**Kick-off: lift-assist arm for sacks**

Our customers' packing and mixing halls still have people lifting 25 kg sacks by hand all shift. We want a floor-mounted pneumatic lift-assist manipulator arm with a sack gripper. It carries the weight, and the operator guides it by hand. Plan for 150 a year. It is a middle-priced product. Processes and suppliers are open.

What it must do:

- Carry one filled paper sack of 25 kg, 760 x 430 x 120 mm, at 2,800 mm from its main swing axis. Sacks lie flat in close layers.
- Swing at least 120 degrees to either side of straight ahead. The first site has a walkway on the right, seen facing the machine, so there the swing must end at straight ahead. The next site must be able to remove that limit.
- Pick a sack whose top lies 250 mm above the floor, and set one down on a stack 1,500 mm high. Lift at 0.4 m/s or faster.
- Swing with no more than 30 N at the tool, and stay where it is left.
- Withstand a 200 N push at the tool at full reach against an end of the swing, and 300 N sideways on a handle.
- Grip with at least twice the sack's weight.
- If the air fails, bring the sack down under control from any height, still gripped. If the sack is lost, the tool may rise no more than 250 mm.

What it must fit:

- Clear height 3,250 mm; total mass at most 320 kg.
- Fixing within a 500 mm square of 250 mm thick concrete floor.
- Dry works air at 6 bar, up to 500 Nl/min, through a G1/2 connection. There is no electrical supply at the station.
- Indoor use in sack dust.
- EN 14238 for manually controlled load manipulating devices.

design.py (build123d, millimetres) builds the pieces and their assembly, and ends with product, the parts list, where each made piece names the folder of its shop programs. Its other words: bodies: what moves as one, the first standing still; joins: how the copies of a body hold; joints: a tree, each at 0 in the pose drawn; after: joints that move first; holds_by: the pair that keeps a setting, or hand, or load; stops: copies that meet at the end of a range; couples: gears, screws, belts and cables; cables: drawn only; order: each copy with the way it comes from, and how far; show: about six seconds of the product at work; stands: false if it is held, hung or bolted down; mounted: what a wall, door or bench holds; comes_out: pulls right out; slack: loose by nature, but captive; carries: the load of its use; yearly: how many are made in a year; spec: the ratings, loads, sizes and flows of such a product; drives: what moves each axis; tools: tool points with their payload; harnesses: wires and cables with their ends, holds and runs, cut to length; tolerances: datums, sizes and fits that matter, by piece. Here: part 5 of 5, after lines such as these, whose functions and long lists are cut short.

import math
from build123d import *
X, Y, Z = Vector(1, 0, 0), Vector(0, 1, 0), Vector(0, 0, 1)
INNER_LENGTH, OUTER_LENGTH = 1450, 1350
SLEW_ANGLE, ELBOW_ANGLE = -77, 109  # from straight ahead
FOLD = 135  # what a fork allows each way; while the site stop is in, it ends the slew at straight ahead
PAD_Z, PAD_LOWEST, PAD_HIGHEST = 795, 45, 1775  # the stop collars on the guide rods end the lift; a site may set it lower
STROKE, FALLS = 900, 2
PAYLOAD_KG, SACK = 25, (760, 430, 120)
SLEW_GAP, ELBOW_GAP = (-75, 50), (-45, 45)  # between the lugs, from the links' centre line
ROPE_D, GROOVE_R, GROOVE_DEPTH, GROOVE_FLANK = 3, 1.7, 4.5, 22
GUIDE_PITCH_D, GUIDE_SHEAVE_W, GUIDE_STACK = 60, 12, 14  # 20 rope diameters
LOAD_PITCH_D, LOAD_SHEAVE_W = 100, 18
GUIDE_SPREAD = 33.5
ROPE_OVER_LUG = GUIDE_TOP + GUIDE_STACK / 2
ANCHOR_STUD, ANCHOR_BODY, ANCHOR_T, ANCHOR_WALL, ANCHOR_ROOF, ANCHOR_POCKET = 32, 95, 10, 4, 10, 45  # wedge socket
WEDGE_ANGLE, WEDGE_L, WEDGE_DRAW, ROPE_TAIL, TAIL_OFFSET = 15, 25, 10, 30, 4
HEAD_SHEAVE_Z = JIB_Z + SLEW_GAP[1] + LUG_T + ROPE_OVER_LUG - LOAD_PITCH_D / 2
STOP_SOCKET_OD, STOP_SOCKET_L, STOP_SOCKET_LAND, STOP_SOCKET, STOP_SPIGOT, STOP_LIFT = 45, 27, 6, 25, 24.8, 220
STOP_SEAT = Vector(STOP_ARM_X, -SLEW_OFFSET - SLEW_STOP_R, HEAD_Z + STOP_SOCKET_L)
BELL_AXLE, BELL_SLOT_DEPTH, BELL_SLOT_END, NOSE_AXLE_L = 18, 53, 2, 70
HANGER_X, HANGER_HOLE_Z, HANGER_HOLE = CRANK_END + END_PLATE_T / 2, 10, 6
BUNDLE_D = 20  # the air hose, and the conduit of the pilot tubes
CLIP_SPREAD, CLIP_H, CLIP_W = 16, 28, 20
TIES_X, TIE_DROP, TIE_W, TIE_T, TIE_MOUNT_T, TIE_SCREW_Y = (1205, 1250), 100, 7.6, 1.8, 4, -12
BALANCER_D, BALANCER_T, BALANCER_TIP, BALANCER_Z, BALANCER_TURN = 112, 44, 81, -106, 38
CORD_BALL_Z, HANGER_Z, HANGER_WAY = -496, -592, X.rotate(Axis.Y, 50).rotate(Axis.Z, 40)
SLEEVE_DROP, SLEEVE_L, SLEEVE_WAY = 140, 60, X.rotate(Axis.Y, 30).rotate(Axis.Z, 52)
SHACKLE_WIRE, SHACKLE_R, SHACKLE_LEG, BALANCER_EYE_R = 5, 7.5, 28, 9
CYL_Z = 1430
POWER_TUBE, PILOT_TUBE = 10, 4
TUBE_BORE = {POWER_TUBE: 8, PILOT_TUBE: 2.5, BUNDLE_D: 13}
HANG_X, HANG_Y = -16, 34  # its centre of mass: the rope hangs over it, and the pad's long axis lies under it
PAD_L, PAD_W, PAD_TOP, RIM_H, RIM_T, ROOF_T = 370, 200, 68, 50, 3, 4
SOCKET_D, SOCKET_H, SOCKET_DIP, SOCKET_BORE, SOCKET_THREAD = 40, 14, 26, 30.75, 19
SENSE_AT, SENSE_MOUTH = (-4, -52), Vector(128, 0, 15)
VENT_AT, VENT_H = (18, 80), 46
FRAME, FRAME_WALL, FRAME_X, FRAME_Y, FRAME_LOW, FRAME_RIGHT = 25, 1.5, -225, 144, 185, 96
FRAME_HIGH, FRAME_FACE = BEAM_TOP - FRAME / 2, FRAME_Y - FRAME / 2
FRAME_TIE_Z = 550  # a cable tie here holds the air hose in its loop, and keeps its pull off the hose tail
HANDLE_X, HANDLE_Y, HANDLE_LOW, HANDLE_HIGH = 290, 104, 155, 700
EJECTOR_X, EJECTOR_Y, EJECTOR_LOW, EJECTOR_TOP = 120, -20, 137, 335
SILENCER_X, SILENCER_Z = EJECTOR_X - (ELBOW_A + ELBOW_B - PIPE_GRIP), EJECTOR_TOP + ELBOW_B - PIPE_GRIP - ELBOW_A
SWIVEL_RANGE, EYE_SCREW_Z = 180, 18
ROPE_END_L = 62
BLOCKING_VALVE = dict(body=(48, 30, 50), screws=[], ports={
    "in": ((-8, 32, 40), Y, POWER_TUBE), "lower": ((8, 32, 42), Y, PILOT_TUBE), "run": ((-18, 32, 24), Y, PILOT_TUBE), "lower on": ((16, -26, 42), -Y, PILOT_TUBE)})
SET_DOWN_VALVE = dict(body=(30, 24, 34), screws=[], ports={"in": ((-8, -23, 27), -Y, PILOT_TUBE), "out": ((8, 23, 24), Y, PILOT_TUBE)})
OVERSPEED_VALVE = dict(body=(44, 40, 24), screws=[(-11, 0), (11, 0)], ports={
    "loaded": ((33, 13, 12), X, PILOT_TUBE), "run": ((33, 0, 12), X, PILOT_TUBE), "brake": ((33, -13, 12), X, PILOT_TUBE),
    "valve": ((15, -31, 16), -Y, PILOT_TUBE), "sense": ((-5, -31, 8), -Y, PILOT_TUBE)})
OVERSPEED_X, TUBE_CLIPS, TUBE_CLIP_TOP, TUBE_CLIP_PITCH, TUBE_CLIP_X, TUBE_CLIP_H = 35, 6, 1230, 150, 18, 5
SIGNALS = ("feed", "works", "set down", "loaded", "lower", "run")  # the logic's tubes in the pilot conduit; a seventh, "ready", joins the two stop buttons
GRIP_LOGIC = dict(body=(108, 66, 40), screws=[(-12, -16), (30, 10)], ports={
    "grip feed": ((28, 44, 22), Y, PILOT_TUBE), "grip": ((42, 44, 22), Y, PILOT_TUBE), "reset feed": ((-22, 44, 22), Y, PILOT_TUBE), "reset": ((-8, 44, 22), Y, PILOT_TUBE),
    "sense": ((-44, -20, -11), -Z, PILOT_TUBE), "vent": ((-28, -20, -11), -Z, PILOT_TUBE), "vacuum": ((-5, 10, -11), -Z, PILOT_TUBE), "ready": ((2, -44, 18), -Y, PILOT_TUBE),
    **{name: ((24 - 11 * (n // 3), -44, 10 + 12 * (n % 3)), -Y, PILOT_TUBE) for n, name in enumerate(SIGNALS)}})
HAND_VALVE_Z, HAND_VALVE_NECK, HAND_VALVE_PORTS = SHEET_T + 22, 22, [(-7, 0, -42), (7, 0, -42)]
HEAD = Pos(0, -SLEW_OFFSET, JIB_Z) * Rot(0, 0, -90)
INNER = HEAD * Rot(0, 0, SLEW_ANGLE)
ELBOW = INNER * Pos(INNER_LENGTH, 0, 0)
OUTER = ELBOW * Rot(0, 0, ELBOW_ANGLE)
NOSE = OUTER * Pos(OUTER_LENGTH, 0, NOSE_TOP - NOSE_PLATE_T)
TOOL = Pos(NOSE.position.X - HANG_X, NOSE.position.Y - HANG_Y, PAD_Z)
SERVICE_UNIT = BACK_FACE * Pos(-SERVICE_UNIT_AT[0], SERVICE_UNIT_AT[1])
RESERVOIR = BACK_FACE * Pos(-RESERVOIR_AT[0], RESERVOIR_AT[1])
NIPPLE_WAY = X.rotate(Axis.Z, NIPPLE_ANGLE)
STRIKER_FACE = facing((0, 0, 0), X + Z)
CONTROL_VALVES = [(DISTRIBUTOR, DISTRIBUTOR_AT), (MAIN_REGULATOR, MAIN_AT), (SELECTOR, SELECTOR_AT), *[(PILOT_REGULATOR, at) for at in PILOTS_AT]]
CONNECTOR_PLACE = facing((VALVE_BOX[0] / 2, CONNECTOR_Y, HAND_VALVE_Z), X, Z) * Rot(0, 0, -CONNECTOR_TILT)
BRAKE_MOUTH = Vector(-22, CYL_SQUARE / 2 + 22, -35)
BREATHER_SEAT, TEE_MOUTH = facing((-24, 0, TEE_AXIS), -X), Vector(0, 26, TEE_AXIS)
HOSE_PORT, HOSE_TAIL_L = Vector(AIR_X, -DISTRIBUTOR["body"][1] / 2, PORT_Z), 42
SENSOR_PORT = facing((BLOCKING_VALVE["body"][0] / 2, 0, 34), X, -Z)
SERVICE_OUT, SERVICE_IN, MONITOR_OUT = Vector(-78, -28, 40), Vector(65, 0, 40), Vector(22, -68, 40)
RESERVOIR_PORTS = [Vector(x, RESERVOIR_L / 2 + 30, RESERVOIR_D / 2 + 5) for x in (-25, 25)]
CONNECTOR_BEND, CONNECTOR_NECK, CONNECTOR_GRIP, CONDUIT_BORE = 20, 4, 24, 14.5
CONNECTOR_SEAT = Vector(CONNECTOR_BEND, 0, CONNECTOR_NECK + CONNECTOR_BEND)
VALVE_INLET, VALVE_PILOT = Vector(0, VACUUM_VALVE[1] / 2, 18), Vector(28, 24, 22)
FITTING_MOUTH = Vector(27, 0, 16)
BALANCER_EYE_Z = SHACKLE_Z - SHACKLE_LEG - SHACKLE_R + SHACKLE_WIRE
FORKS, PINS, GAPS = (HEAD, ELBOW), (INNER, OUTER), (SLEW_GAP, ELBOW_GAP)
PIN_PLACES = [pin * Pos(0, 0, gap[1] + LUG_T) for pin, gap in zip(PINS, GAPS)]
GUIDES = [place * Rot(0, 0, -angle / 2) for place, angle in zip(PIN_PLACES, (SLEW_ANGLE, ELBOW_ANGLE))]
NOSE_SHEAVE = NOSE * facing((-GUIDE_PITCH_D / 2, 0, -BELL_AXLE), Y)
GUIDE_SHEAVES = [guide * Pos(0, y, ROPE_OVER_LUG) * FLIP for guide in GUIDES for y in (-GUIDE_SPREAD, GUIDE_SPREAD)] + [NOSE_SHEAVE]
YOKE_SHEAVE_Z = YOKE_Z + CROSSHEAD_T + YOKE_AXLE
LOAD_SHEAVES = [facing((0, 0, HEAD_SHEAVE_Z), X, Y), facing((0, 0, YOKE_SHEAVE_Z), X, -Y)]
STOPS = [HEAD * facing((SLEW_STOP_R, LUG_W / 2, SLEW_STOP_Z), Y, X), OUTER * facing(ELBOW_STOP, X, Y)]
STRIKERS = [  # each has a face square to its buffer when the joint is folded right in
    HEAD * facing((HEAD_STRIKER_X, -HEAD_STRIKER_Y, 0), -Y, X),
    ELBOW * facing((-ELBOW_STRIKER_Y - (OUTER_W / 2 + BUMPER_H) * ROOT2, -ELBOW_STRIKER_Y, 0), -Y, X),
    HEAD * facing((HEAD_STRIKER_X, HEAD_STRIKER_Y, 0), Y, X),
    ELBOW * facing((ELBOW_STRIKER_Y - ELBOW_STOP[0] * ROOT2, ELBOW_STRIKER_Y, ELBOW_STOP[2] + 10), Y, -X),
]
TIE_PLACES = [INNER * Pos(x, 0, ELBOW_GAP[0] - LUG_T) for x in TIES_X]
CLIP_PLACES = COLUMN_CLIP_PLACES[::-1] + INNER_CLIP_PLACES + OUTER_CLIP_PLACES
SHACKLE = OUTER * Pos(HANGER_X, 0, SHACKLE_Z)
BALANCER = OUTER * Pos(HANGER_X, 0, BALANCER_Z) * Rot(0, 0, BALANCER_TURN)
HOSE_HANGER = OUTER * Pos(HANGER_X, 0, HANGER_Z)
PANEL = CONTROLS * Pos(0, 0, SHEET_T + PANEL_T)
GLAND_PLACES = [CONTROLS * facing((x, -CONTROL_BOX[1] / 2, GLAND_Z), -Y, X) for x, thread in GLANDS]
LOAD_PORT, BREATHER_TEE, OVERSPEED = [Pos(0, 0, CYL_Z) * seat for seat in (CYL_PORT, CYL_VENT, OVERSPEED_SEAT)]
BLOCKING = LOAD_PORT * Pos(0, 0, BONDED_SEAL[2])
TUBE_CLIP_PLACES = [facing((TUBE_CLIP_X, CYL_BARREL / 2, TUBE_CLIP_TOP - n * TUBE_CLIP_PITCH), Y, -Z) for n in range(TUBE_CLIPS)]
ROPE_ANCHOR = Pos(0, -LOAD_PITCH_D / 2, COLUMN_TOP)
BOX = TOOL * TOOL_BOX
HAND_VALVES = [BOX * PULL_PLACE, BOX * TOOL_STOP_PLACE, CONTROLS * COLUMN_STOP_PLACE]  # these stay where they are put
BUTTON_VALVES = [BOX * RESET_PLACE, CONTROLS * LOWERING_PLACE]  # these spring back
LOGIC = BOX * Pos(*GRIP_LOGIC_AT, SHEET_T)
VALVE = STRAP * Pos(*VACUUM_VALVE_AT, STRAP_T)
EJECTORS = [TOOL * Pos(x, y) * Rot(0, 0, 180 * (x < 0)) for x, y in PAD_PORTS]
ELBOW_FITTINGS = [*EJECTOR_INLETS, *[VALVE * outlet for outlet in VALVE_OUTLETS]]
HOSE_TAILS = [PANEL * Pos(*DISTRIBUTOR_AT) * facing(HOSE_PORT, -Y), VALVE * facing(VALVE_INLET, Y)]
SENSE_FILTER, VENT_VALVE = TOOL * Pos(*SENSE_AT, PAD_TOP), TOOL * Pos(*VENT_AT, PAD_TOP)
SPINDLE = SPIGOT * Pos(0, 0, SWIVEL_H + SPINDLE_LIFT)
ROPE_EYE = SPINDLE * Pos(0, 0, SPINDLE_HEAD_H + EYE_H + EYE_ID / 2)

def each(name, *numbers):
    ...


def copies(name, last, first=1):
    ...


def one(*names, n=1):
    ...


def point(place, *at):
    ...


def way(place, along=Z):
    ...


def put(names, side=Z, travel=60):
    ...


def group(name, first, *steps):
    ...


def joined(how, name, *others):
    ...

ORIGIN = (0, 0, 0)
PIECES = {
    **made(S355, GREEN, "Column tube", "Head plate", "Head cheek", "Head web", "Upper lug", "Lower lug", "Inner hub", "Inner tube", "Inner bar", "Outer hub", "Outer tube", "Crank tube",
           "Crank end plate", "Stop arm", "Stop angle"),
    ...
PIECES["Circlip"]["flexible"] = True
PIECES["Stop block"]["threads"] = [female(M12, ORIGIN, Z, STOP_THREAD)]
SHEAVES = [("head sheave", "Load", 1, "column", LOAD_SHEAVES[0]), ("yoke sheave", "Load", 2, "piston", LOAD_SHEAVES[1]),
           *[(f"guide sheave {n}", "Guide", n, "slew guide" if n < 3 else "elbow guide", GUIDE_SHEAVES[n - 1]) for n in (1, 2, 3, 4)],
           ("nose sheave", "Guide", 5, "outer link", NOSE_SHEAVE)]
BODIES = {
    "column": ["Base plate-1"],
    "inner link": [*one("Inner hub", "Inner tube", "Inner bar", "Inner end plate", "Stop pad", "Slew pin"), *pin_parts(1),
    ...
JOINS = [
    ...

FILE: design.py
    *joined("weld", "Head plate-1", "Lower lug-1", *copies("Head cheek", 2)), *joined("weld", "Lower lug-1", *copies("Head web", 2)),
    *joined("weld", "Upper lug-1", *copies("Head cheek", 2), *copies("Head web", 2)),
    *joined("weld", "Head cheek-1", "Striker-1", *copies("Head web", 2)), *joined("weld", "Head cheek-2", "Striker-3", *copies("Head web", 2)),
    *joined("weld", "Stop arm-1", "Stop socket-1"), *joined("weld", "Stop post-1", "Stop block-1"), *joined("weld", "Stop angle-1", "Stop block-2"),
    *joined("weld", "Inner tube-1", "Inner hub-1", "Inner bar-1", "Inner end plate-1", "Upper lug-2", "Lower lug-2", "Stop pad-1", *each("Striker", 2, 4)),
    *joined("weld", "Inner bar-1", "Inner hub-1", "Lower lug-2"),
    *joined("weld", "Outer tube-1", "Outer hub-1", "Crank tube-1"), *joined("weld", "Crank end plate-1", "Crank tube-1", "Nose band-1", "Nose plate-1"),
    *joined("weld", "Nose band-1", "Nose plate-1"), *joined("weld", "Crank tube-1", "Crank lug-1"), *joined("weld", "Crosshead-1", *copies("Yoke cheek", 2)),

    *joined("weld", "Stem-1", *one("Stem foot", "Ejector bridge", "Top beam", "Stem web", "Stem collar", "Box stay")), *joined("weld", "Top beam-1", *one("Beam cap", "Spigot plate", "Box lug", "Frame top")),
    *joined("weld", "Frame top-1", "Frame side-1", *copies("Clamp base", 2)), *joined("weld", "Frame bottom-1", *one("Frame side", "Stem web"), "Ejector cheek-1"),
    *joined("weld", "Ejector bridge-1", *copies("Ejector cheek", 2)), *joined("weld", "Spigot plate-1", "Coupling spigot-1"),
    *joined("weld", "Pad roof-1", "Pad rim-1", *copies("Pad boss", 4)), *joined("weld", "Pad rim-1", "Pad ledge-1"),
    *[[f"Handle-{n}", f"Handle plug-{n}", "weld"] for n in (1, 2)], *[[nut, "Stem-1", "stake"] for nut in copies("Rivet nut", 2)],
    *[[nut, "Frame top-1", "stake"] for nut in each("Rivet nut", 3, 4)], *[[clip, "Lift cylinder-1", "glue"] for clip in copies("Tube clip", TUBE_CLIPS)],
    ["Suction pad seal-1", "Pad ledge-1", "glue"], ["Tube grommet-1", "Column tube-1", "snap"], ["Pin bush-1", "Slew pin-1", "press"], ["Pin bush-2", "Elbow pin-1", "press"],
    *[[f"{part}-{n}", lug, "press"] for n, lug in enumerate(("Upper lug-1", "Lower lug-1", "Upper lug-2", "Lower lug-2"), 1) for part in ("Taper bearing cup", "Lip seal")],
    *[[f"{kind} bearing outer ring-{n}", f"{kind} sheave-{n}", "press"] for body, kind, n, on, place in SHEAVES],
    *[join for n in (1, 2) for join in ([f"Circlip-{n}", f"Load sheave-{n}", "snap"], [f"Dust screen-{n}", f"Pad socket-{n}", "press"], [f"Handle-{n}", f"Clamp cap-{n}", "clamp"],
                                        [f"Head dowel-{n}", "Column flange-1", "press"], [f"Guide bush-{n}", "Crosshead-1", "press"], [f"Stop dowel-{n}", "Head plate-1", "press"],
                                        [f"Brake lining-{n}", f"Lower lug-{n}", "glue"], [f"Lift stop collar-{n}", f"Guide rod-{n}", "clamp"],
                                        [f"Vacuum check valve-{n}", f"Pad socket-{n}", "press"], [f"Pad grommet-{n}", "Pad roof-1", "snap"])],
    *joined("press", "Slew pin-1", *each("Brake drive pin", 1, 2)), *joined("press", "Elbow pin-1", *each("Brake drive pin", 3, 4)),
    ["Key pin-1", "Stop socket-1", "press"], ["Nut pin-1", "Swivel spindle-1", "press"], ["Nose axle-1", "Rope bell-1", "press"], ["Hole plug-1", "Column tube-1", "snap"],
    ["Cross pin-1", "Slew pin-1", "press"], ["Cross pin-2", "Elbow pin-1", "press"], ["Cross pin-1", "Inner hub-1", "press"], ["Cross pin-2", "Outer hub-1", "press"],
    ["Angle pin-1", "Stop angle-1", "press"], ["Swivel bush-1", "Swivel housing-1", "press"],
    ["Tube plug-1", "Frame top-1", "press"], ["Tube plug-2", "Frame bottom-1", "press"],
    ["Thrust bearing shaft washer-1", "Swivel spindle-1", "press"], ["Rope wedge-1", "Rope anchor-1", "clamp"], ["Rope eye-1", "Eye bolt-1", "linked"], ["Shackle pin-1", "Crank end plate-1", "linked"],
]


def sheave_steps(kind, n, place):
    axis = way(place)
    collars = copies("Nose collar", 2) if place is NOSE_SHEAVE else each(f"{kind} collar", 2 * n - 1, 2 * n)
    return group(f"{kind} sheave {n}", f"{kind} sheave-{n}", put(one(f"{kind} bearing outer ring", f"{kind} bearing inner ring", n=n), axis),
                 *[put(f"Circlip-{n}", axis)] * (kind == "Load"), put(collars[0], axis), put(collars[1], -axis))


def load_sheave_steps(n):
    return [sheave_steps("Load", n, LOAD_SHEAVES[n - 1]), put(f"@Load sheave {n}", Z, 150), put(f"Axle bolt-{n}", X, 130),
            put(f"Axle nut-{n}", -X), put(f"Rope keeper bolt-{n}", X)]


def fork_steps(n):
    return [put(f"Lip seal-{2 * n - 1}"), put(f"Taper bearing cup-{2 * n - 1}"), put(f"Lip seal-{2 * n}", -Z), put(f"Taper bearing cup-{2 * n}", -Z),
            put(f"Brake lining-{n}", -Z), put(f"Grease nipple-{n}", way(FORKS[n - 1], NIPPLE_WAY), 20)]


def pivot_steps(n, pin):
    pair = (2 * n - 1, 2 * n)
    return [put(f"Taper bearing cone-{pair[0]}"), put(f"Bearing shield-{pair[0]}"), put(pin, Z, 220), put(f"Cross pin-{n}", way(PINS[n - 1], Y if n == 1 else -Y), 100), put(f"Taper bearing cone-{pair[1]}", -Z),
            *[put(names, -Z) for names in (f"Bearing shield-{pair[1]}", f"Pivot lock nut-{n}", each("Brake drive pin", *pair), f"Brake bell-{n}", *each("Disc spring", *pair),
                                           *one("Brake presser", "Bearing cap", n=n), copies("Cap screw", 3 * n, 3 * n - 2), *one("Brake screw", "Brake lock nut", n=n))],
            *[put(name) for name in one("Pin bush", "Guide base", "Shoulder screw", n=n)],
            *[step for k in pair for step in (sheave_steps("Guide", k, GUIDE_SHEAVES[k - 1]), put(f"@Guide sheave {k}"))], put(f"Guide cover-{n}"), put(each("Guide axle screw", *pair))]


def stop_steps(n):
    axis = way(STOPS[n - 1])
    return [group(f"stop bolt {n}", f"Stop bolt-{n}", put(f"Stop lock nut-{n}", -axis, 100)), put(f"@stop bolt {n}", axis, 100), put(f"Stop buffer-{n}", -axis)]


def handle_steps(n, out):
    return [group(f"handle {n}", f"Handle-{n}", put(f"Handle plug-{n}", -out)), put(f"@handle {n}", out, 300), put(f"Handle washer-{n}", -out, 30), put(f"Handle bolt-{n}", -out, 30)]


def ejector_steps(n, out):
    pair = (2 * n - 1, 2 * n)
    return [group(f"suction pipe {n}", f"Pad socket-{n}", put(f"Vacuum check valve-{n}", -Z), put(f"Dust screen-{n}", -Z), put(f"Union-{n}")), put(f"@suction pipe {n}", Z, 40),
            group(f"ejector {n}", [*one("Ejector body", "Ejector end", "Ejector head", n=n), *each("Ejector side", *pair)],
                  put(copies("Ejector end screw", 4 * n - 2, 4 * n - 3), -Z), put(copies("Ejector end screw", 4 * n, 4 * n - 1))),
            {"put": [f"@ejector {n}"], "path": [Z * 20, -Y * 150]},
            put([*each("Ejector screw", *pair), f"Ejector fitting-{n}"], out, 100),
            group(f"exhaust bend {n}", f"Pipe elbow-{pair[0]}", put(f"Pipe elbow-{pair[1]}", -out)), {"put": [f"@exhaust bend {n}"], "path": [Z * 20, -Y * 150]},
            {"put": [f"Silencer-{n}"], "path": [-Z * 25, -Y * 150]}]


ORDER = [
    {"put": ["Base plate-1"]}, put("Column tube-1"), put(copies("Gusset", 4)), put("Column flange-1"), put(copies("Head dowel", 2)),
    put(copies("Levelling screw", 4)), put(copies("Floor anchor", 4)), put(copies("Anchor washer", 4)), put(copies("Anchor nut", 4)),
    group("head", "Head plate-1", put("Lower lug-1"), put(copies("Head web", 2)), put("Upper lug-1"), put("Head cheek-1", -X), put("Head cheek-2", X), put("Striker-1", -X),
          put("Striker-3", X), *fork_steps(1), *[put(f"Rubber bumper-{n}", way(STRIKERS[n - 1] * STRIKER_FACE)) for n in (1, 3)],
          put(one("Rope anchor", "Rope wedge"), -Z), put("Rope anchor nut-1", Z, 250), put("Rope anchor nut-2", Z, 250),
          group("lift drive", one("Lift cylinder", "Piston rod"), put(one("Breather tee", "Bonded seal"), Y), put("Breather-1", X),
                group("port valves", "Blocking valve-1", put("Set-down valve-1", -X)), put("@port valves", Y), put("Bonded seal-2", Y), put("Banjo bolt-1", Y, 80),
                put("Cylinder plate-1", Z, 650), put(copies("Cylinder screw", 4)), put(["Overspeed valve-1", *copies("Tube clip", TUBE_CLIPS)], Y),
                put(copies("Overspeed valve screw", 2), Y), put(copies("Guide rod", 2)), put(each("Rod screw", 2, 4), -Z), put(copies("Lift stop collar", 2), Z, 1250),
                put(copies("Collar screw", 2), Y), put(copies("Lift buffer", 2), Z, 1250), put("Rod washer-1"), put("Rod sleeve-1"),
                group("yoke", "Crosshead-1", put(copies("Yoke cheek", 2)), put(copies("Guide bush", 2), -Z)), put("@yoke", Z, 750), put("Rod washer-2", Z, 120),
                put("Piston rod nut-1", Z, 120), *load_sheave_steps(2), put("Rope keeper bolt-3", -X)),
          put("@lift drive", -Z, 120), put(each("Rod screw", 1, 3)), *load_sheave_steps(1)),
    put("@head", Z, 2350),  # at the works the column lies down for this, and is anchored on site afterwards
    put([*copies("Steady washer", 2), "Hole plug-1"], X), put(copies("Steady screw", 2), X),
    group("slew stop", "Stop arm-1", put("Stop socket-1", -Y), put("Key pin-1", X),
          group("site stop", "Stop post-1", put("Stop block-1"), *stop_steps(1)), put("@site stop"), put("Post screw-1", -Y)),
    put(copies("Stop dowel", 2)), put("@slew stop"), put(copies("Head washer", 10), Z, 35), put(copies("Head bolt", 10), Z, 35),
    group("inner link", "Inner tube-1", put("Inner hub-1", way(INNER, -X)), put("Inner end plate-1", way(INNER, X)), put("Inner bar-1", -Z), put("Lower lug-2", -Z), put("Upper lug-2"),
          put("Striker-2", way(INNER, -Y)), put(["Striker-4", "Stop pad-1"], way(INNER, Y)), *fork_steps(2), put("Rubber bumper-2", way(STRIKERS[1] * STRIKER_FACE))),
    put("@inner link", way(INNER, X), 200), *pivot_steps(1, "Slew pin-1"),
    group("outer link", "Outer tube-1", put("Outer hub-1", way(OUTER, -X)), *[put(name, way(OUTER, X)) for name in one("Crank tube", "Crank end plate", "Nose band")], put("Nose plate-1"),
          put("Crank lug-1", -Z),
          group("rope bell", "Rope bell-1", sheave_steps("Guide", 5, NOSE_SHEAVE), put("@Guide sheave 5"), put("Nose axle-1", way(OUTER, Y), 80), put("Rope bush-1", -Z)),
          put("@rope bell", -Z, 100), put(["Nose screw-1", *copies("Nose spacer", 2)]), put("Nose cover-1"), put(copies("Nose cover screw", 2)),
          group("elbow stop", "Stop angle-1", put("Stop block-2"), *stop_steps(2)), put("@elbow stop", way(OUTER, Y)),
          *[put(name, way(OUTER, -Y), 90) for name in one("Crush tube", "Angle washer", "Angle bolt")], put(one("Angle nut", "Angle pin"), way(OUTER, Y), 30)),
    put("@outer link", way(OUTER, X), 200), *pivot_steps(2, "Elbow pin-1"),
    group("hose balancer", one("Balancer case", "Balancer drum", "Hose hanger", "Hanger sleeve"),
          {"put": ["Shackle bow-1"], "turn": {"at": point(SHACKLE, 0, 0, -SHACKLE_LEG), "axis": way(OUTER, Y), "angle": 90}, "path": [-Z * 3.5, way(OUTER, -X) * 60]}),
    put("@hose balancer", -Z), put("Shackle pin-1", way(OUTER, X), 25),
    put(one("Air service unit", "Air reservoir"), Y), put(copies("Unit screw with thread lock", 6), Y),
    put("Control box-1", -X), put("Valve panel-1", -X, 100), put([*copies("Control box standoff", 4), "Tube grommet-1"], -X, 100),
    put(["Supply gland-1", "Monitor gland-1", *copies("Hose gland", 2)], -Z), put(["Supply gland nut-1", "Monitor gland nut-1", *copies("Hose gland nut", 2)], Z, 20),
    put([*one("Distributor", "Main regulator", "Selector valve"), *copies("Pilot regulator", 2)], -X, 120), put(copies("Panel screw", 10), -X, 100), put("Hose tail-1", -Z, 12),
    {"put": ["Hand valve-3", "Button valve-2"], "path": [Y * 30, -X * 60]}, put(each("Hand valve nut", 3, 5), -Y), put(["Stop button-2", "Lowering button-1"], -Y),
    put("Balance gauge-1", -X), put(copies("Hose clip", 3), -Y), put(copies("Clip screw", 3), -Y), put(copies("Hose clip", 9, 4), -Z), put(copies("Clip screw", 9, 4), -Z),
    put(copies("Hose tie", 2), -Z), put(copies("Tie screw", 2), -Z, 20),
    group("gripper", "Stem-1", put("Ejector bridge-1", -Z, 300), put("Stem foot-1", -Z), put("Top beam-1"), put("Beam cap-1", -Y), put("Spigot plate-1"), put("Coupling spigot-1"), put("Box lug-1", -X),
          put(one("Stem web", "Box stay"), Y), put(one("Frame top", "Frame bottom"), Y), put("Frame side-1", -X), put("Ejector cheek-1", -X), put("Ejector cheek-2", X),
          put([*copies("Clamp base", 2), "Stem collar-1"], -Y), put(copies("Tube plug", 2), X),
          put(each("Rivet nut", 3, 4), -Z), put("Clamp plate-1", -Z), put(copies("Clamp plate screw", 2), -Z),
          group("pad", "Pad roof-1", put(copies("Pad boss", 4), -Z), put("Pad rim-1", -Z), put("Pad ledge-1", -Z), put(copies("Pad grommet", 2)), put(one("Sense filter", "Vent valve")),
                put("Limiter-1", -Z), put(copies("Limiter screw with thread lock", 4), -Z), put("Suction pad seal-1", -Z)),
          put("@pad", -Z), put(copies("Pad screw", 4)),
          *handle_steps(1, -X), *handle_steps(2, X), put(copies("Clamp cap", 2)), put(copies("Clamp screw", 4)), *ejector_steps(1, -X), *ejector_steps(2, X),
          group("swivel", "Swivel housing-1", put("Swivel bush-1"), put("Swivel spindle-1"),
                put(one("Thrust bearing housing washer", "Thrust bearing shaft washer"), -Z, 100), put("Spindle nut-1", -Z, 100), put("Nut pin-1", X), put("Eye bolt-1"), put("Eye set screw-1", Y)),
          put("@swivel"), put("Coupling bolt-1", -X, 100), put("Coupling nut-1", X),
          group("valve box", "Valve box-1", put("Grip logic-1", -X), put(copies("Logic screw", 2), -X), put(copies("Logic nut", 2), X), put("Pilot connector-1", -Y),
                put("Connector nut-1", Y, 15), put(one("Vacuum gauge", "Whistle"), Y), put(copies("Vacuum switch", 2), -X), put(copies("Vacuum switch screw", 4), -X),
                {"put": one("Hand valve", "Button valve"), "path": [-Z * 30, -X * 60]}, put(each("Hand valve nut", 1, 4)), put(one("Grip pull", "Reset button")),
                {"put": ["Hand valve-2"], "path": [-Y * 30, -X * 60]}, put("Hand valve nut-2", Y), put("Stop button-1", Y),
                put("Box angle-1", X), put(copies("Valve box standoff", 2), -X), put(copies("Standoff nut", 2), X)),
          {"put": ["@valve box"], "path": [-X * 8, -Y * 150]}, put(copies("Box angle screw", 2), -Y), put("Valve box standoff-3", -X),
          put(copies("Rivet nut", 2), -Y), put("Valve strap-1", -Y), put(copies("Strap screw with thread lock", 2), -Y), put("Vacuum valve-1", -Y), put(copies("Vacuum valve screw", 4), -Y),
          put("Hose tail-2", Z, 20), put(each("Ejector fitting", 3, 4), -Y)),
    put("@gripper", -Y, 300), {"put": ["Rope eye-1"], "in_place": "threaded"},  # the rope's bare end is reeved from the nose to the rope window, and wedged there; the socket is drawn in with the head
    put("Control box lid-1", -X, 30), {"put": ["Valve box lid-1"], "path": [-X * 8, Y * 18, -Z * 45, -X * 60]}, put([*copies("Control lid screw", 4), *copies("Valve lid screw", 3)], -X, 30),
    put(copies("Service cover", 2), Y), put(copies("Cover screw", 12), Y), put("Hatch cover-1", X), put(copies("Cover screw", 16, 13), X), put("Sack-1", -Z),
]


def round_guide(body, source, place, side, link):
    """The rope from source round a guide sheave, turning left (side 1) or right (-1) until it runs along the link."""
    centre, r = point(place, 0, side * GUIDE_SPREAD, ROPE_OVER_LUG), GUIDE_PITCH_D / 2
    run = Vector((centre - source).X, (centre - source).Y)
    first, last = run.normalized().rotate(Axis.Z, -side * math.degrees(math.asin(r / run.length))), way(link, X)
    return [[body, centre + heading.rotate(Axis.Z, -90 * side) * r, heading] for heading in (first, (first + last).normalized(), last)]


LOAD_R = LOAD_PITCH_D / 2
ROPE = [["column", point(ROPE_ANCHOR, 0, 0, -ANCHOR_BODY - ROPE_TAIL), -Z], ["piston", (0, -LOAD_R, YOKE_SHEAVE_Z), -Z], ["piston", (0, 0, YOKE_SHEAVE_Z - LOAD_R), Y],
        ["piston", (0, LOAD_R, YOKE_SHEAVE_Z), Z], ["column", (0, LOAD_R, HEAD_SHEAVE_Z), Z], ["column", Vector(0, 0, HEAD_SHEAVE_Z + LOAD_R), -Y]]
ROPE += round_guide("slew guide", ROPE[-1][1], GUIDES[0], -1, INNER)
ROPE += [["inner link", point(PIN_PLACES[0], INNER_LENGTH / 2, -3, ROPE_OVER_LUG + (ELBOW_GAP[1] - SLEW_GAP[1]) / 2), way(INNER, X)]]
ROPE += round_guide("elbow guide", ROPE[-1][1], GUIDES[1], 1, OUTER)
ROPE_EXIT, CORD_EXIT = point(NOSE, 0, 0, -BELL_AXLE), point(BALANCER, 0, 0, -BALANCER_TIP)
ROPE += [["outer link", point(NOSE_SHEAVE) + Z * GUIDE_PITCH_D / 2, way(OUTER, X)], ["outer link", ROPE_EXIT, -Z], ["rope end", point(ROPE_EYE, 0, 0, ROPE_END_L), -Z]]
LIFT_DOWN = PAD_Z - PAD_LOWEST
LIFT_UP = PAD_Z - PAD_HIGHEST
SLEW_RANGE, ELBOW_RANGE = [-FOLD - SLEW_ANGLE, FOLD - SLEW_ANGLE], [-FOLD - ELBOW_ANGLE, FOLD - ELBOW_ANGLE]


def fitting(copy, place, mouth, out, tube=None):
    return {"on": copy, "by": "fitting", "at": point(place, mouth), "out": way(place, out)}


def fittings(copy, place, valve):
    return {name: fitting(copy, place, *port) for name, port in valve["ports"].items()}


def hold(copy, place, at=ORIGIN, along=X):
    return {"by": copy, "at": point(place, at), "along": way(place, along)}


def led(place, *points):
    return [point(place, at) for at in points]


def hose(d, colour, start="a", end="b", stuff="PU"):
    return {"kind": f"{colour} {stuff} hose {d}x{TUBE_BORE[d]}", "d": d, "from": start, "to": end}


def air_line(name, after, d, colour, start, end, length, *via):
    return {"name": name, "after": after, "ends": {"a": start, "b": end}, "runs": [["a", length, *via, "b"]], "cables": [hose(d, colour)]}


def bundle_holds(n, side, skip=0):
    return {"gland": hold(f"Hose gland-{n}", GLAND_PLACES[n], Z * 14, Z),
            **{f"c{k}": hold(f"Hose clip-{k}", place, (0, side * CLIP_SPREAD, CLIP_H / 2)) for k, place in enumerate(CLIP_PLACES, 1) if k != skip}}


FEED, MAIN, SELECT, EMPTY, LOADED = [fittings(copy, PANEL * Pos(*at), valve) for copy, (valve, at) in
                                     zip([*one("Distributor", "Main regulator", "Selector valve"), *copies("Pilot regulator", 2)], CONTROL_VALVES)]
BLOCK, GRIP = fittings("Blocking valve-1", BLOCKING, BLOCKING_VALVE), fittings("Grip logic-1", LOGIC, GRIP_LOGIC)
SET_DOWN = fittings("Set-down valve-1", BLOCKING * SENSOR_PORT, SET_DOWN_VALVE)
TANK = [fitting("Air reservoir-1", RESERVOIR, mouth, Y) for mouth in RESERVOIR_PORTS]
CATCH = fittings("Overspeed valve-1", OVERSPEED, OVERSPEED_VALVE)
PULL, TOOL_STOP, COLUMN_STOP, RESET, LOWERING = [[fitting(copy, place, mouth, -Z) for mouth in HAND_VALVE_PORTS]
                                                 for copy, place in zip(copies("Hand valve", 3) + copies("Button valve", 2), HAND_VALVES + BUTTON_VALVES)]
NOZZLES = [fitting(f"Ejector fitting-{n}", place, FITTING_MOUTH, X) for n, place in enumerate(ELBOW_FITTINGS, 1)]
TAILS = [fitting(f"Hose tail-{n}", place, Z * HOSE_TAIL_L, Z) for n, place in enumerate(HOSE_TAILS, 1)]
COLUMN_ENDS = [FEED["tool"], LOWERING[1], SET_DOWN["out"], SELECT["signal"], BLOCK["lower"], CATCH["run"]]
ON_DRIVE, IN_BOX, ON_TOOL = "Overspeed valve screw-2", "Balance gauge-1", "Ejector fitting-4"
HARNESSES = [
    air_line("Tank feed", IN_BOX, POWER_TUBE, "black", fitting("Air service unit-1", SERVICE_UNIT, SERVICE_OUT, -Y), TANK[0], 165),
    {"name": "Box feed", "after": IN_BOX, "ends": {"a": TANK[1], "b": FEED["in"]}, "holds": {"gland": hold("Supply gland-1", GLAND_PLACES[0], Z * 6, Z)},
     "runs": [["a", 580, (-25, 228, 1040), (-110, 175, 1190), (-140, 80, 1300), "gland", 81, "b"]], "cables": [hose(POWER_TUBE, "black")]},
    air_line("Regulator feed", IN_BOX, POWER_TUBE, "black", FEED["lift"], MAIN["in"], 105),
    air_line("Cylinder line", IN_BOX, POWER_TUBE, "black", MAIN["out"], BLOCK["in"], 318, (-40, 74, 1592), (0, 80, 1510)),
    air_line("Empty pilot", IN_BOX, PILOT_TUBE, "blue", EMPTY["out"], SELECT["empty"], 140),
    air_line("Loaded pilot", IN_BOX, PILOT_TUBE, "blue", LOADED["out"], SELECT["loaded"], 94),
    air_line("Main pilot", IN_BOX, PILOT_TUBE, "blue", SELECT["out"], MAIN["pilot"], 150, *led(PANEL, (-4, 90, 22))),
    air_line("Empty feed", IN_BOX, PILOT_TUBE, "blue", FEED["empty"], EMPTY["in"], 202, *led(PANEL, (-3, 30, 42))),
    air_line("Loaded feed", IN_BOX, PILOT_TUBE, "blue", FEED["loaded"], LOADED["in"], 202, *led(PANEL, (70, 30, 42))),
    air_line("Stop feed", IN_BOX, PILOT_TUBE, "blue", FEED["stop"], COLUMN_STOP[0], 70),
    {"name": "Monitor line", "after": IN_BOX, "ends": {"a": fitting("Air service unit-1", SERVICE_UNIT, MONITOR_OUT, -Y), "b": LOWERING[0]},
     "holds": {"gland": hold("Monitor gland-1", GLAND_PLACES[3], Z * 14, Z)},
     "runs": [["a", 565, (-45, 150, 950), (-110, 135, 1020), (-135, 60, 1250), "gland", 170, *led(PANEL, (-24, -150, 46), (5, -118, 64)), "b"]], "cables": [hose(PILOT_TUBE, "white")]},
    air_line("Overspeed hold", IN_BOX, PILOT_TUBE, "yellow", SELECT["signal on"], CATCH["loaded"], 310, *led(PANEL, (-12, -10, 26), (-38, -34, 34), (-60, -40, 24), (-65, -44, 0)),
             (-70, 62, 1515)),
    {"name": "Overspeed sense", "after": ON_DRIVE, "ends": {"a": CATCH["sense"], "b": fitting("Breather tee-1", BREATHER_TEE, TEE_MOUTH, Y)},
     "holds": {f"c{n}": hold(f"Tube clip-{n}", place, Z * TUBE_CLIP_H) for n, place in enumerate(TUBE_CLIP_PLACES, 1)},
     "runs": [["a", 181, (38, 52, 1320), "c1", *[item for n in range(2, TUBE_CLIPS + 1) for item in (TUBE_CLIP_PITCH, f"c{n}")], 119, "b"]], "cables": [hose(PILOT_TUBE, "white")]},
    air_line("Brake pilot", ON_DRIVE, PILOT_TUBE, "red", CATCH["brake"], fitting("Lift cylinder-1", Pos(0, 0, CYL_Z), BRAKE_MOUTH, Z), 44),
    air_line("Blocking pilot", ON_DRIVE, PILOT_TUBE, "red", CATCH["valve"], BLOCK["run"], 55),
    air_line("Sensor feed", ON_DRIVE, PILOT_TUBE, "blue", BLOCK["lower on"], SET_DOWN["in"], 70),
    *[air_line(f"Button {name}", ON_TOOL, PILOT_TUBE, "blue", GRIP[name], button, 81) for name, button in zip(("grip feed", "grip", "reset feed", "reset"), PULL + RESET)],
    air_line("Button stop", ON_TOOL, PILOT_TUBE, "blue", GRIP["ready"], TOOL_STOP[1], 41),
    air_line("Vacuum pilot", ON_TOOL, PILOT_TUBE, "black", GRIP["vacuum"], fitting("Vacuum valve-1", VALVE, VALVE_PILOT, Y), 145,
             *led(TOOL, (-26, 35, 532), (-26, -5, 545), (-24, -34, 530))),
    air_line("Vent pilot", ON_TOOL, PILOT_TUBE, "black", GRIP["vent"], fitting("Vent valve-1", VENT_VALVE, Z * VENT_H, Z), 425, *led(TOOL, (5, 75, 450), (18, 78, 300))),
    air_line("Sense line", ON_TOOL, PILOT_TUBE, "blue", GRIP["sense"], fitting("Sense filter-1", SENSE_FILTER, SENSE_MOUTH, X), 680,
             *led(TOOL, (10, 92, 440), (34, 95, 250), (48, 95, 140), (95, 85, 108), (155, 45, 110), (175, -20, 95))),
    air_line("Left ejector line", ON_TOOL, POWER_TUBE, "white", NOZZLES[2], NOZZLES[0], 295, *led(TOOL, (-150, -56, 370), (-176, -28, 275))),
    air_line("Right ejector line", ON_TOOL, POWER_TUBE, "white", NOZZLES[3], NOZZLES[1], 365, *led(TOOL, (48, -66, 378), (130, -62, 326), (174, -35, 258))),
    {"name": "Air bundle", "after": "Rope eye-1", "ends": {"a": TAILS[0], "b": TAILS[1]},
     "holds": {**bundle_holds(2, -1, skip=7), "hanger": hold("Hose hanger-1", HOSE_HANGER, along=HANGER_WAY),
               "frame": {"tie": "Frame side-1", "at": point(TOOL, FRAME_X - 7, FRAME_FACE - BUNDLE_D / 2 - 0.5, FRAME_TIE_Z), "along": Z}},
     "runs": [[
         "a", 64, "gland", 600, (-146, -58, 1300), (-150, -85, 1210), (-105, -165, 1175), (-35, -185, 1245), (-20, -140, 1370), "c1", 371, "c2", 481, "c3",
         675, (28, -155, 2490), (-5, -225, 2600), (-135, -305, 2678), "c4", 251, "c5", 251, "c6",
         1130, *led(INNER, (1020, 25, -150), (1135, -10, -315), (1250, 5, -385), (1345, 20, -375), (1395, 40, -290), (1395, 90, -185), (1350, 220, -95)), "c8", 231, "c9",
         1540, *led(OUTER, (745, 45, -105), (775, 100, -270), (760, 135, -405), (720, 150, -520), (690, 95, -615), (700, 0, -630), (770, -55, -570), (925, -60, -505),
                    (1120, -55, -500)), "hanger",
         1590, *led(TOOL, (6, 75, 1330), (61, 5, 1185), (100, -70, 1005), (110, -125, 770), (85, -135, 610), (-20, -120, 460), (-125, -60, 400), (-205, 50, 430)), "frame",
         410, *led(TOOL, (-215, 85, 640), (-160, 15, 675), (-85, -30, 630)), "b"]],
     "cables": [hose(BUNDLE_D, "black", stuff="rubber")]},
    {"name": "Pilot bundle", "after": "Rope eye-1",
     "ends": {**dict(zip(SIGNALS, COLUMN_ENDS)), **{f"logic {name}": GRIP[name] for name in SIGNALS}, "ready": COLUMN_STOP[1], "tool stop": TOOL_STOP[0]},
     "holds": {**bundle_holds(1, 1), "sleeve": hold("Hanger sleeve-1", HOSE_HANGER, -Z * SLEEVE_DROP + SLEEVE_WAY * 20, SLEEVE_WAY),
               **{f"t{n}": hold(f"Hose tie-{n}", place, -Z * TIE_DROP) for n, place in enumerate(TIE_PLACES, 1)},
               "in column": {"at": (-52, 84, 1480), "along": -Z},
               "elbow": hold("Pilot connector-1", BOX * CONNECTOR_PLACE, CONNECTOR_SEAT + X * CONNECTOR_GRIP / 2),
               "in box": {"at": point(BOX * CONNECTOR_PLACE, -Z * 12), "along": Y}},
     "runs": [["feed", 105, "gland"], ["loaded", 230, *led(PANEL, (54, -55, 36), (44, -92, 48), (26, -135, 40)), "gland"],
              ["works", 125, "gland"], ["ready", 195, *led(PANEL, (20, -90, 54)), "gland"],
              ["set down", 142, "in column"], ["lower", 137, "in column"], ["run", 84, "in column"],
              ["in column", 342, (-72, 82, 1530), *led(PANEL, (-73, -51, 0), (-64, -60, 36), (-35, -88, 54), (0, -135, 42)), "gland"],
              {"cover": f"conduit {CONDUIT_BORE}", "via": [
                  "gland", 740, (-148, -10, 1240), (-155, -65, 1115), (-115, -140, 1100), (-62, -132, 1230), "c1", 371, "c2", 481, "c3",
                  665, (-10, -150, 2480), (-40, -205, 2590), (-150, -272, 2675), "c4", 251, "c5", 251, "c6", 170, "c7",
                  203, "t1", 45, "t2", 660, *led(INNER, (1370, 0, -205), (1440, 80, -200), (1420, 190, -120), (1370, 280, -65)), "c8", 231, "c9",
                  1200, *led(OUTER, (760, -12, -100), (815, 15, -280), (835, 25, -450), (880, 20, -610), (1000, -10, -700), (1160, -40, -715)), "sleeve",
                  1640, *led(TOOL, (11, 70, 1165), (35, 15, 1005), (40, -45, 840), (48, -75, 690), (50, -95, 540), (-15, -100, 380), (-110, -88, 320), (-210, -65, 360),
                             (-285, -35, 440), (-260, -20, 520), (-185, -30, 515)), "elbow"]},
              ["elbow", 60, *led(BOX * CONNECTOR_PLACE, (6, 0, 18)), "in box"], ["in box", 63, "tool stop"],
              *[["in box", (47, 55)[n // 3], f"logic {name}"] for n, name in enumerate(SIGNALS)]],
     "cables": [*[hose(PILOT_TUBE, colour, name, f"logic {name}") for name, colour in zip(SIGNALS, ("black", "white", "green", "yellow", "blue", "red"))],
                hose(PILOT_TUBE, "orange", "ready", "tool stop")]},
]

product = {
    "name": "Column-mounted pneumatic rope balancer (lift-assist manipulator arm) with vacuum sack gripper",
    "yearly": 150,
    "pieces": PIECES,
    "bodies": BODIES,
    "joins": JOINS,
    "joints": [
        {"name": "slew", "type": "hinge", "on": "column", "moves": "inner link", "at": point(HEAD), "axis": Z, "range": SLEW_RANGE, "after": {"site stop": STOP_LIFT},
         "holds_by": one("Brake lining", "Brake bell")},
        {"name": "elbow", "type": "hinge", "on": "inner link", "moves": "outer link", "at": point(ELBOW), "axis": Z, "range": ELBOW_RANGE, "holds_by": one("Brake lining", "Brake bell", n=2)},
        {"name": "lift", "type": "cord", "on": "outer link", "moves": "rope end", "at": ROPE_EXIT, "axis": -Z, "range": [LIFT_UP, LIFT_DOWN]},
        # The swivel has no stop, which would only twist the rope: the hoses bear half a turn each way.
        {"name": "swivel", "type": "hinge", "on": "rope end", "moves": "gripper", "at": point(SPINDLE), "axis": Z, "range": [-SWIVEL_RANGE, SWIVEL_RANGE], "holds_by": "hand"},
        {"name": "piston", "type": "slide", "on": "column", "moves": "piston", "at": (0, 0, CYL_Z), "axis": Z, "range": [LIFT_UP / FALLS, LIFT_DOWN / FALLS]},
        *[{"name": body, "type": "hinge", "on": link, "moves": body, "at": point(place), "axis": Z}
          for body, link, place in zip(("slew guide", "elbow guide"), ("inner link", "outer link"), GUIDES)],
        {"name": "site stop", "type": "slide", "on": "column", "moves": "site stop", "at": STOP_SEAT, "axis": Z, "range": [0, STOP_LIFT], "comes_out": True,
         "holds_by": one("Post screw", "Stop post")},
        {"name": "balancer swing", "type": "hinge", "on": "outer link", "moves": "hose balancer", "at": point(OUTER, HANGER_X, 0, BALANCER_EYE_Z), "axis": way(OUTER, Y), "slack": True},
        # The hoses draw this cord out and let it in; near the top of the lift the gripper brushes the hanger aside
        {"name": "hose cord", "type": "cord", "on": "hose balancer", "moves": "hose hanger", "at": CORD_EXIT, "axis": -Z, "range": [LIFT_UP / 4, LIFT_DOWN / 3]},
        *[{"name": body, "type": "hinge", "on": on, "moves": body, "at": point(place), "axis": way(place)} for body, kind, n, on, place in SHEAVES],
    ],
    "stops": [
        {"joint": "slew", "at": SLEW_RANGE[0], "between": ["Inner tube-1", "Rubber bumper-1"]}, {"joint": "slew", "at": SLEW_RANGE[1], "between": ["Inner tube-1", "Rubber bumper-3"]},
        {"joint": "site stop", "at": 0, "between": one("Stop post", "Stop socket")},
        {"joint": "elbow", "at": ELBOW_RANGE[0], "between": ["Outer tube-1", "Rubber bumper-2"]}, {"joint": "elbow", "at": ELBOW_RANGE[1], "between": ["Stop buffer-2", "Striker-4"]},
        {"joint": "piston", "at": LIFT_UP / FALLS, "between": one("Guide bush", "Lift buffer")}, {"joint": "piston", "at": LIFT_DOWN / FALLS, "between": one("Piston rod", "Lift cylinder")},
    ],
    # The rope's side pull turns each guide to half its joint's angle. Past straight the rope changes to the other sheave; it is drawn on one
    "couples": [{"follows": "piston", "drive": "lift", "ratio": 1 / FALLS, "cable": True},
                *[{"follows": f"{joint} guide", "drive": joint, "ratio": -0.5, "cable": True} for joint in ("slew", "elbow")]],
    # 1682 N at 6 bar on two falls, less a tenth for seals and sheaves. The rod brake holds 1225 N at the rope against rising, and the air that the blocking valve shuts in holds against sinking.
    "drives": [{"joint": "lift", "by": one("Lift cylinder", "Piston rod"), "rated": 750, "peak": 840, "speed": 500, "brake": True}],
    "tools": [{"on": "Suction pad seal-1", "at": point(TOOL, 0, HANG_Y, 0), "payload_kg": PAYLOAD_KG}],
    # No electrics. Works air, 6 bar, 300 Nl/min and 450 at peak: service unit (shut-off, filter, regulator) > reservoir with check valve > distributor, all in 10 mm tube.
    #   Lift: distributor > main regulator > blocking valve on the cylinder. The selector passes the "empty" or the "loaded" pilot pressure (1.5 or 3.3 bar) to the main regulator.
    #     The blocking valve joins cylinder and regulator on "run", bleeds the cylinder on "lower", so that the load sinks at 0.3 m/s, and is shut otherwise.
    #     On "run" its one-way throttle slows the air that a guided descent drives back to the regulator; air to the cylinder passes freely.
    #     The rod brake is open on "run". It never grips against sinking, so it can't bear the load in the floor's place.
    #   Overspeed: the rising load drives the cap's air out through the breather, which is set to back up 5 mbar at 0.65 m/s. That trips the overspeed valve, which vents "run"
    #     at brake and blocking valve, 50 mm of tube away, for as long as "loaded" lasts. With 45 ms for valve and brake, a gripper that loses its sack reaches 1.1 m/s and stops after 0.13 m.
    #   Vacuum: distributor > 13 mm hose > vacuum valve, open unless piloted > two ejectors, 240 Nl/min, each drawing from the pad through a check valve.
    #     Two switches watch the pad: "firm" from 0.25 bar (920 N) and "holding" from 0.15 bar (550 N); the sack weighs 245 N.
    #   Pilot conduit, seven 4 mm tubes, each from port to port. To the gripper: "feed", from the reservoir; "works", from the service unit's monitor while the supply is over 5 bar,
    #     through the lowering button, which vents it while it is held; "ready", through the stop buttons on column and gripper in series; and "set down", which is "lower" passed on
    #     while the cylinder is under 1.2 bar. The regulator is then cut off, and a sinking sack keeps 3.1 bar in the cylinder, so only a support under the load gives this signal.
    #   The logic on the gripper makes of them:
    #     on      = set by the reset button, cleared by NOT ready
    #     grip    = set as the pull goes down, cleared by pull up OR set down
    #     loaded  = set by grip AND firm AND run, cleared by set down alone; shifts the selector, so a weak vacuum never takes the balance away
    #     off     = NOT grip AND NOT loaded; shuts the vacuum valve and opens the vent valve
    #     whistle = loaded AND NOT (works AND firm)
    #     lower   = NOT works OR (loaded AND NOT holding) OR (loaded AND on AND NOT grip); a failing supply or vacuum thus sets the sack down even with a stop button in,
    #               and the lowering button or the shut-off valve brings the gripper down, full or empty, and vents the cylinder
    #     run     = on AND works AND NOT lower; comes after 0.5 s, when the regulator has changed over, and goes at once
    #   From 5 to 3.5 bar the reservoir runs the ejectors for 7.5 s at their full 4 Nl/s; lowering from the top takes 5.5 s.
    "cables": [
        {"d": ROPE_D, "finish": "zinc steel", "through": [[body, at, -heading] for body, at, heading in reversed(ROPE)]},
        {"d": 4, "finish": "white plastic", "through": [["hose balancer", CORD_EXIT, -Z], ["hose hanger", point(OUTER, HANGER_X, 0, CORD_BALL_Z + 12), -Z]]},
    ],
    "harnesses": HARNESSES,
    "order": ORDER,
    "show": [
        {"move": {"lift": -450, "hose cord": -110}, "seconds": 1.2},
        {"move": {"slew": 45, "elbow": -75, "swivel": 60}, "seconds": 2},
        {"move": {"lift": 500, "hose cord": 125}, "seconds": 2},
        {"move": {"lift": 0, "hose cord": 0, "slew": 0, "elbow": 0, "swivel": 0}, "seconds": 2},
    ],
    "carries": [{"on": ["Pad roof-1"], "newtons": 245}],
    "stands": False,
    "mounted": ["Base plate-1", *copies("Floor anchor", 4)],
    "tolerances": {"together": [["Column flange", "Head plate"], ["Head plate", "Stop arm"]]},
    "spec": {
        "grams": 245000,
        "mates": [["Air service unit-1", "G1/2"]],
        "loads": [{"joint": "slew", "newton_metres": 560}, {"joint": "elbow", "newton_metres": 270},  # a push of 200 N at the tool, against a stop
                  {"on": "Handle-2", "newtons": 300, "way": Y, "at": point(TOOL, HANDLE_X, HANDLE_Y, (HANDLE_LOW + HANDLE_HIGH) / 2)}],
        # From each check valve through its ejector; the 0.75 bar are below the room's pressure
        "flows": [{"of": "air", "bar": 0.75, "in": point(ejector, 0, 0, PAD_TOP + SOCKET_H), "out": point(ejector, SILENCER_X - EJECTOR_X, 0, SILENCER_Z + 5), "bore": 20}
                  for ejector in EJECTORS],
    },
}
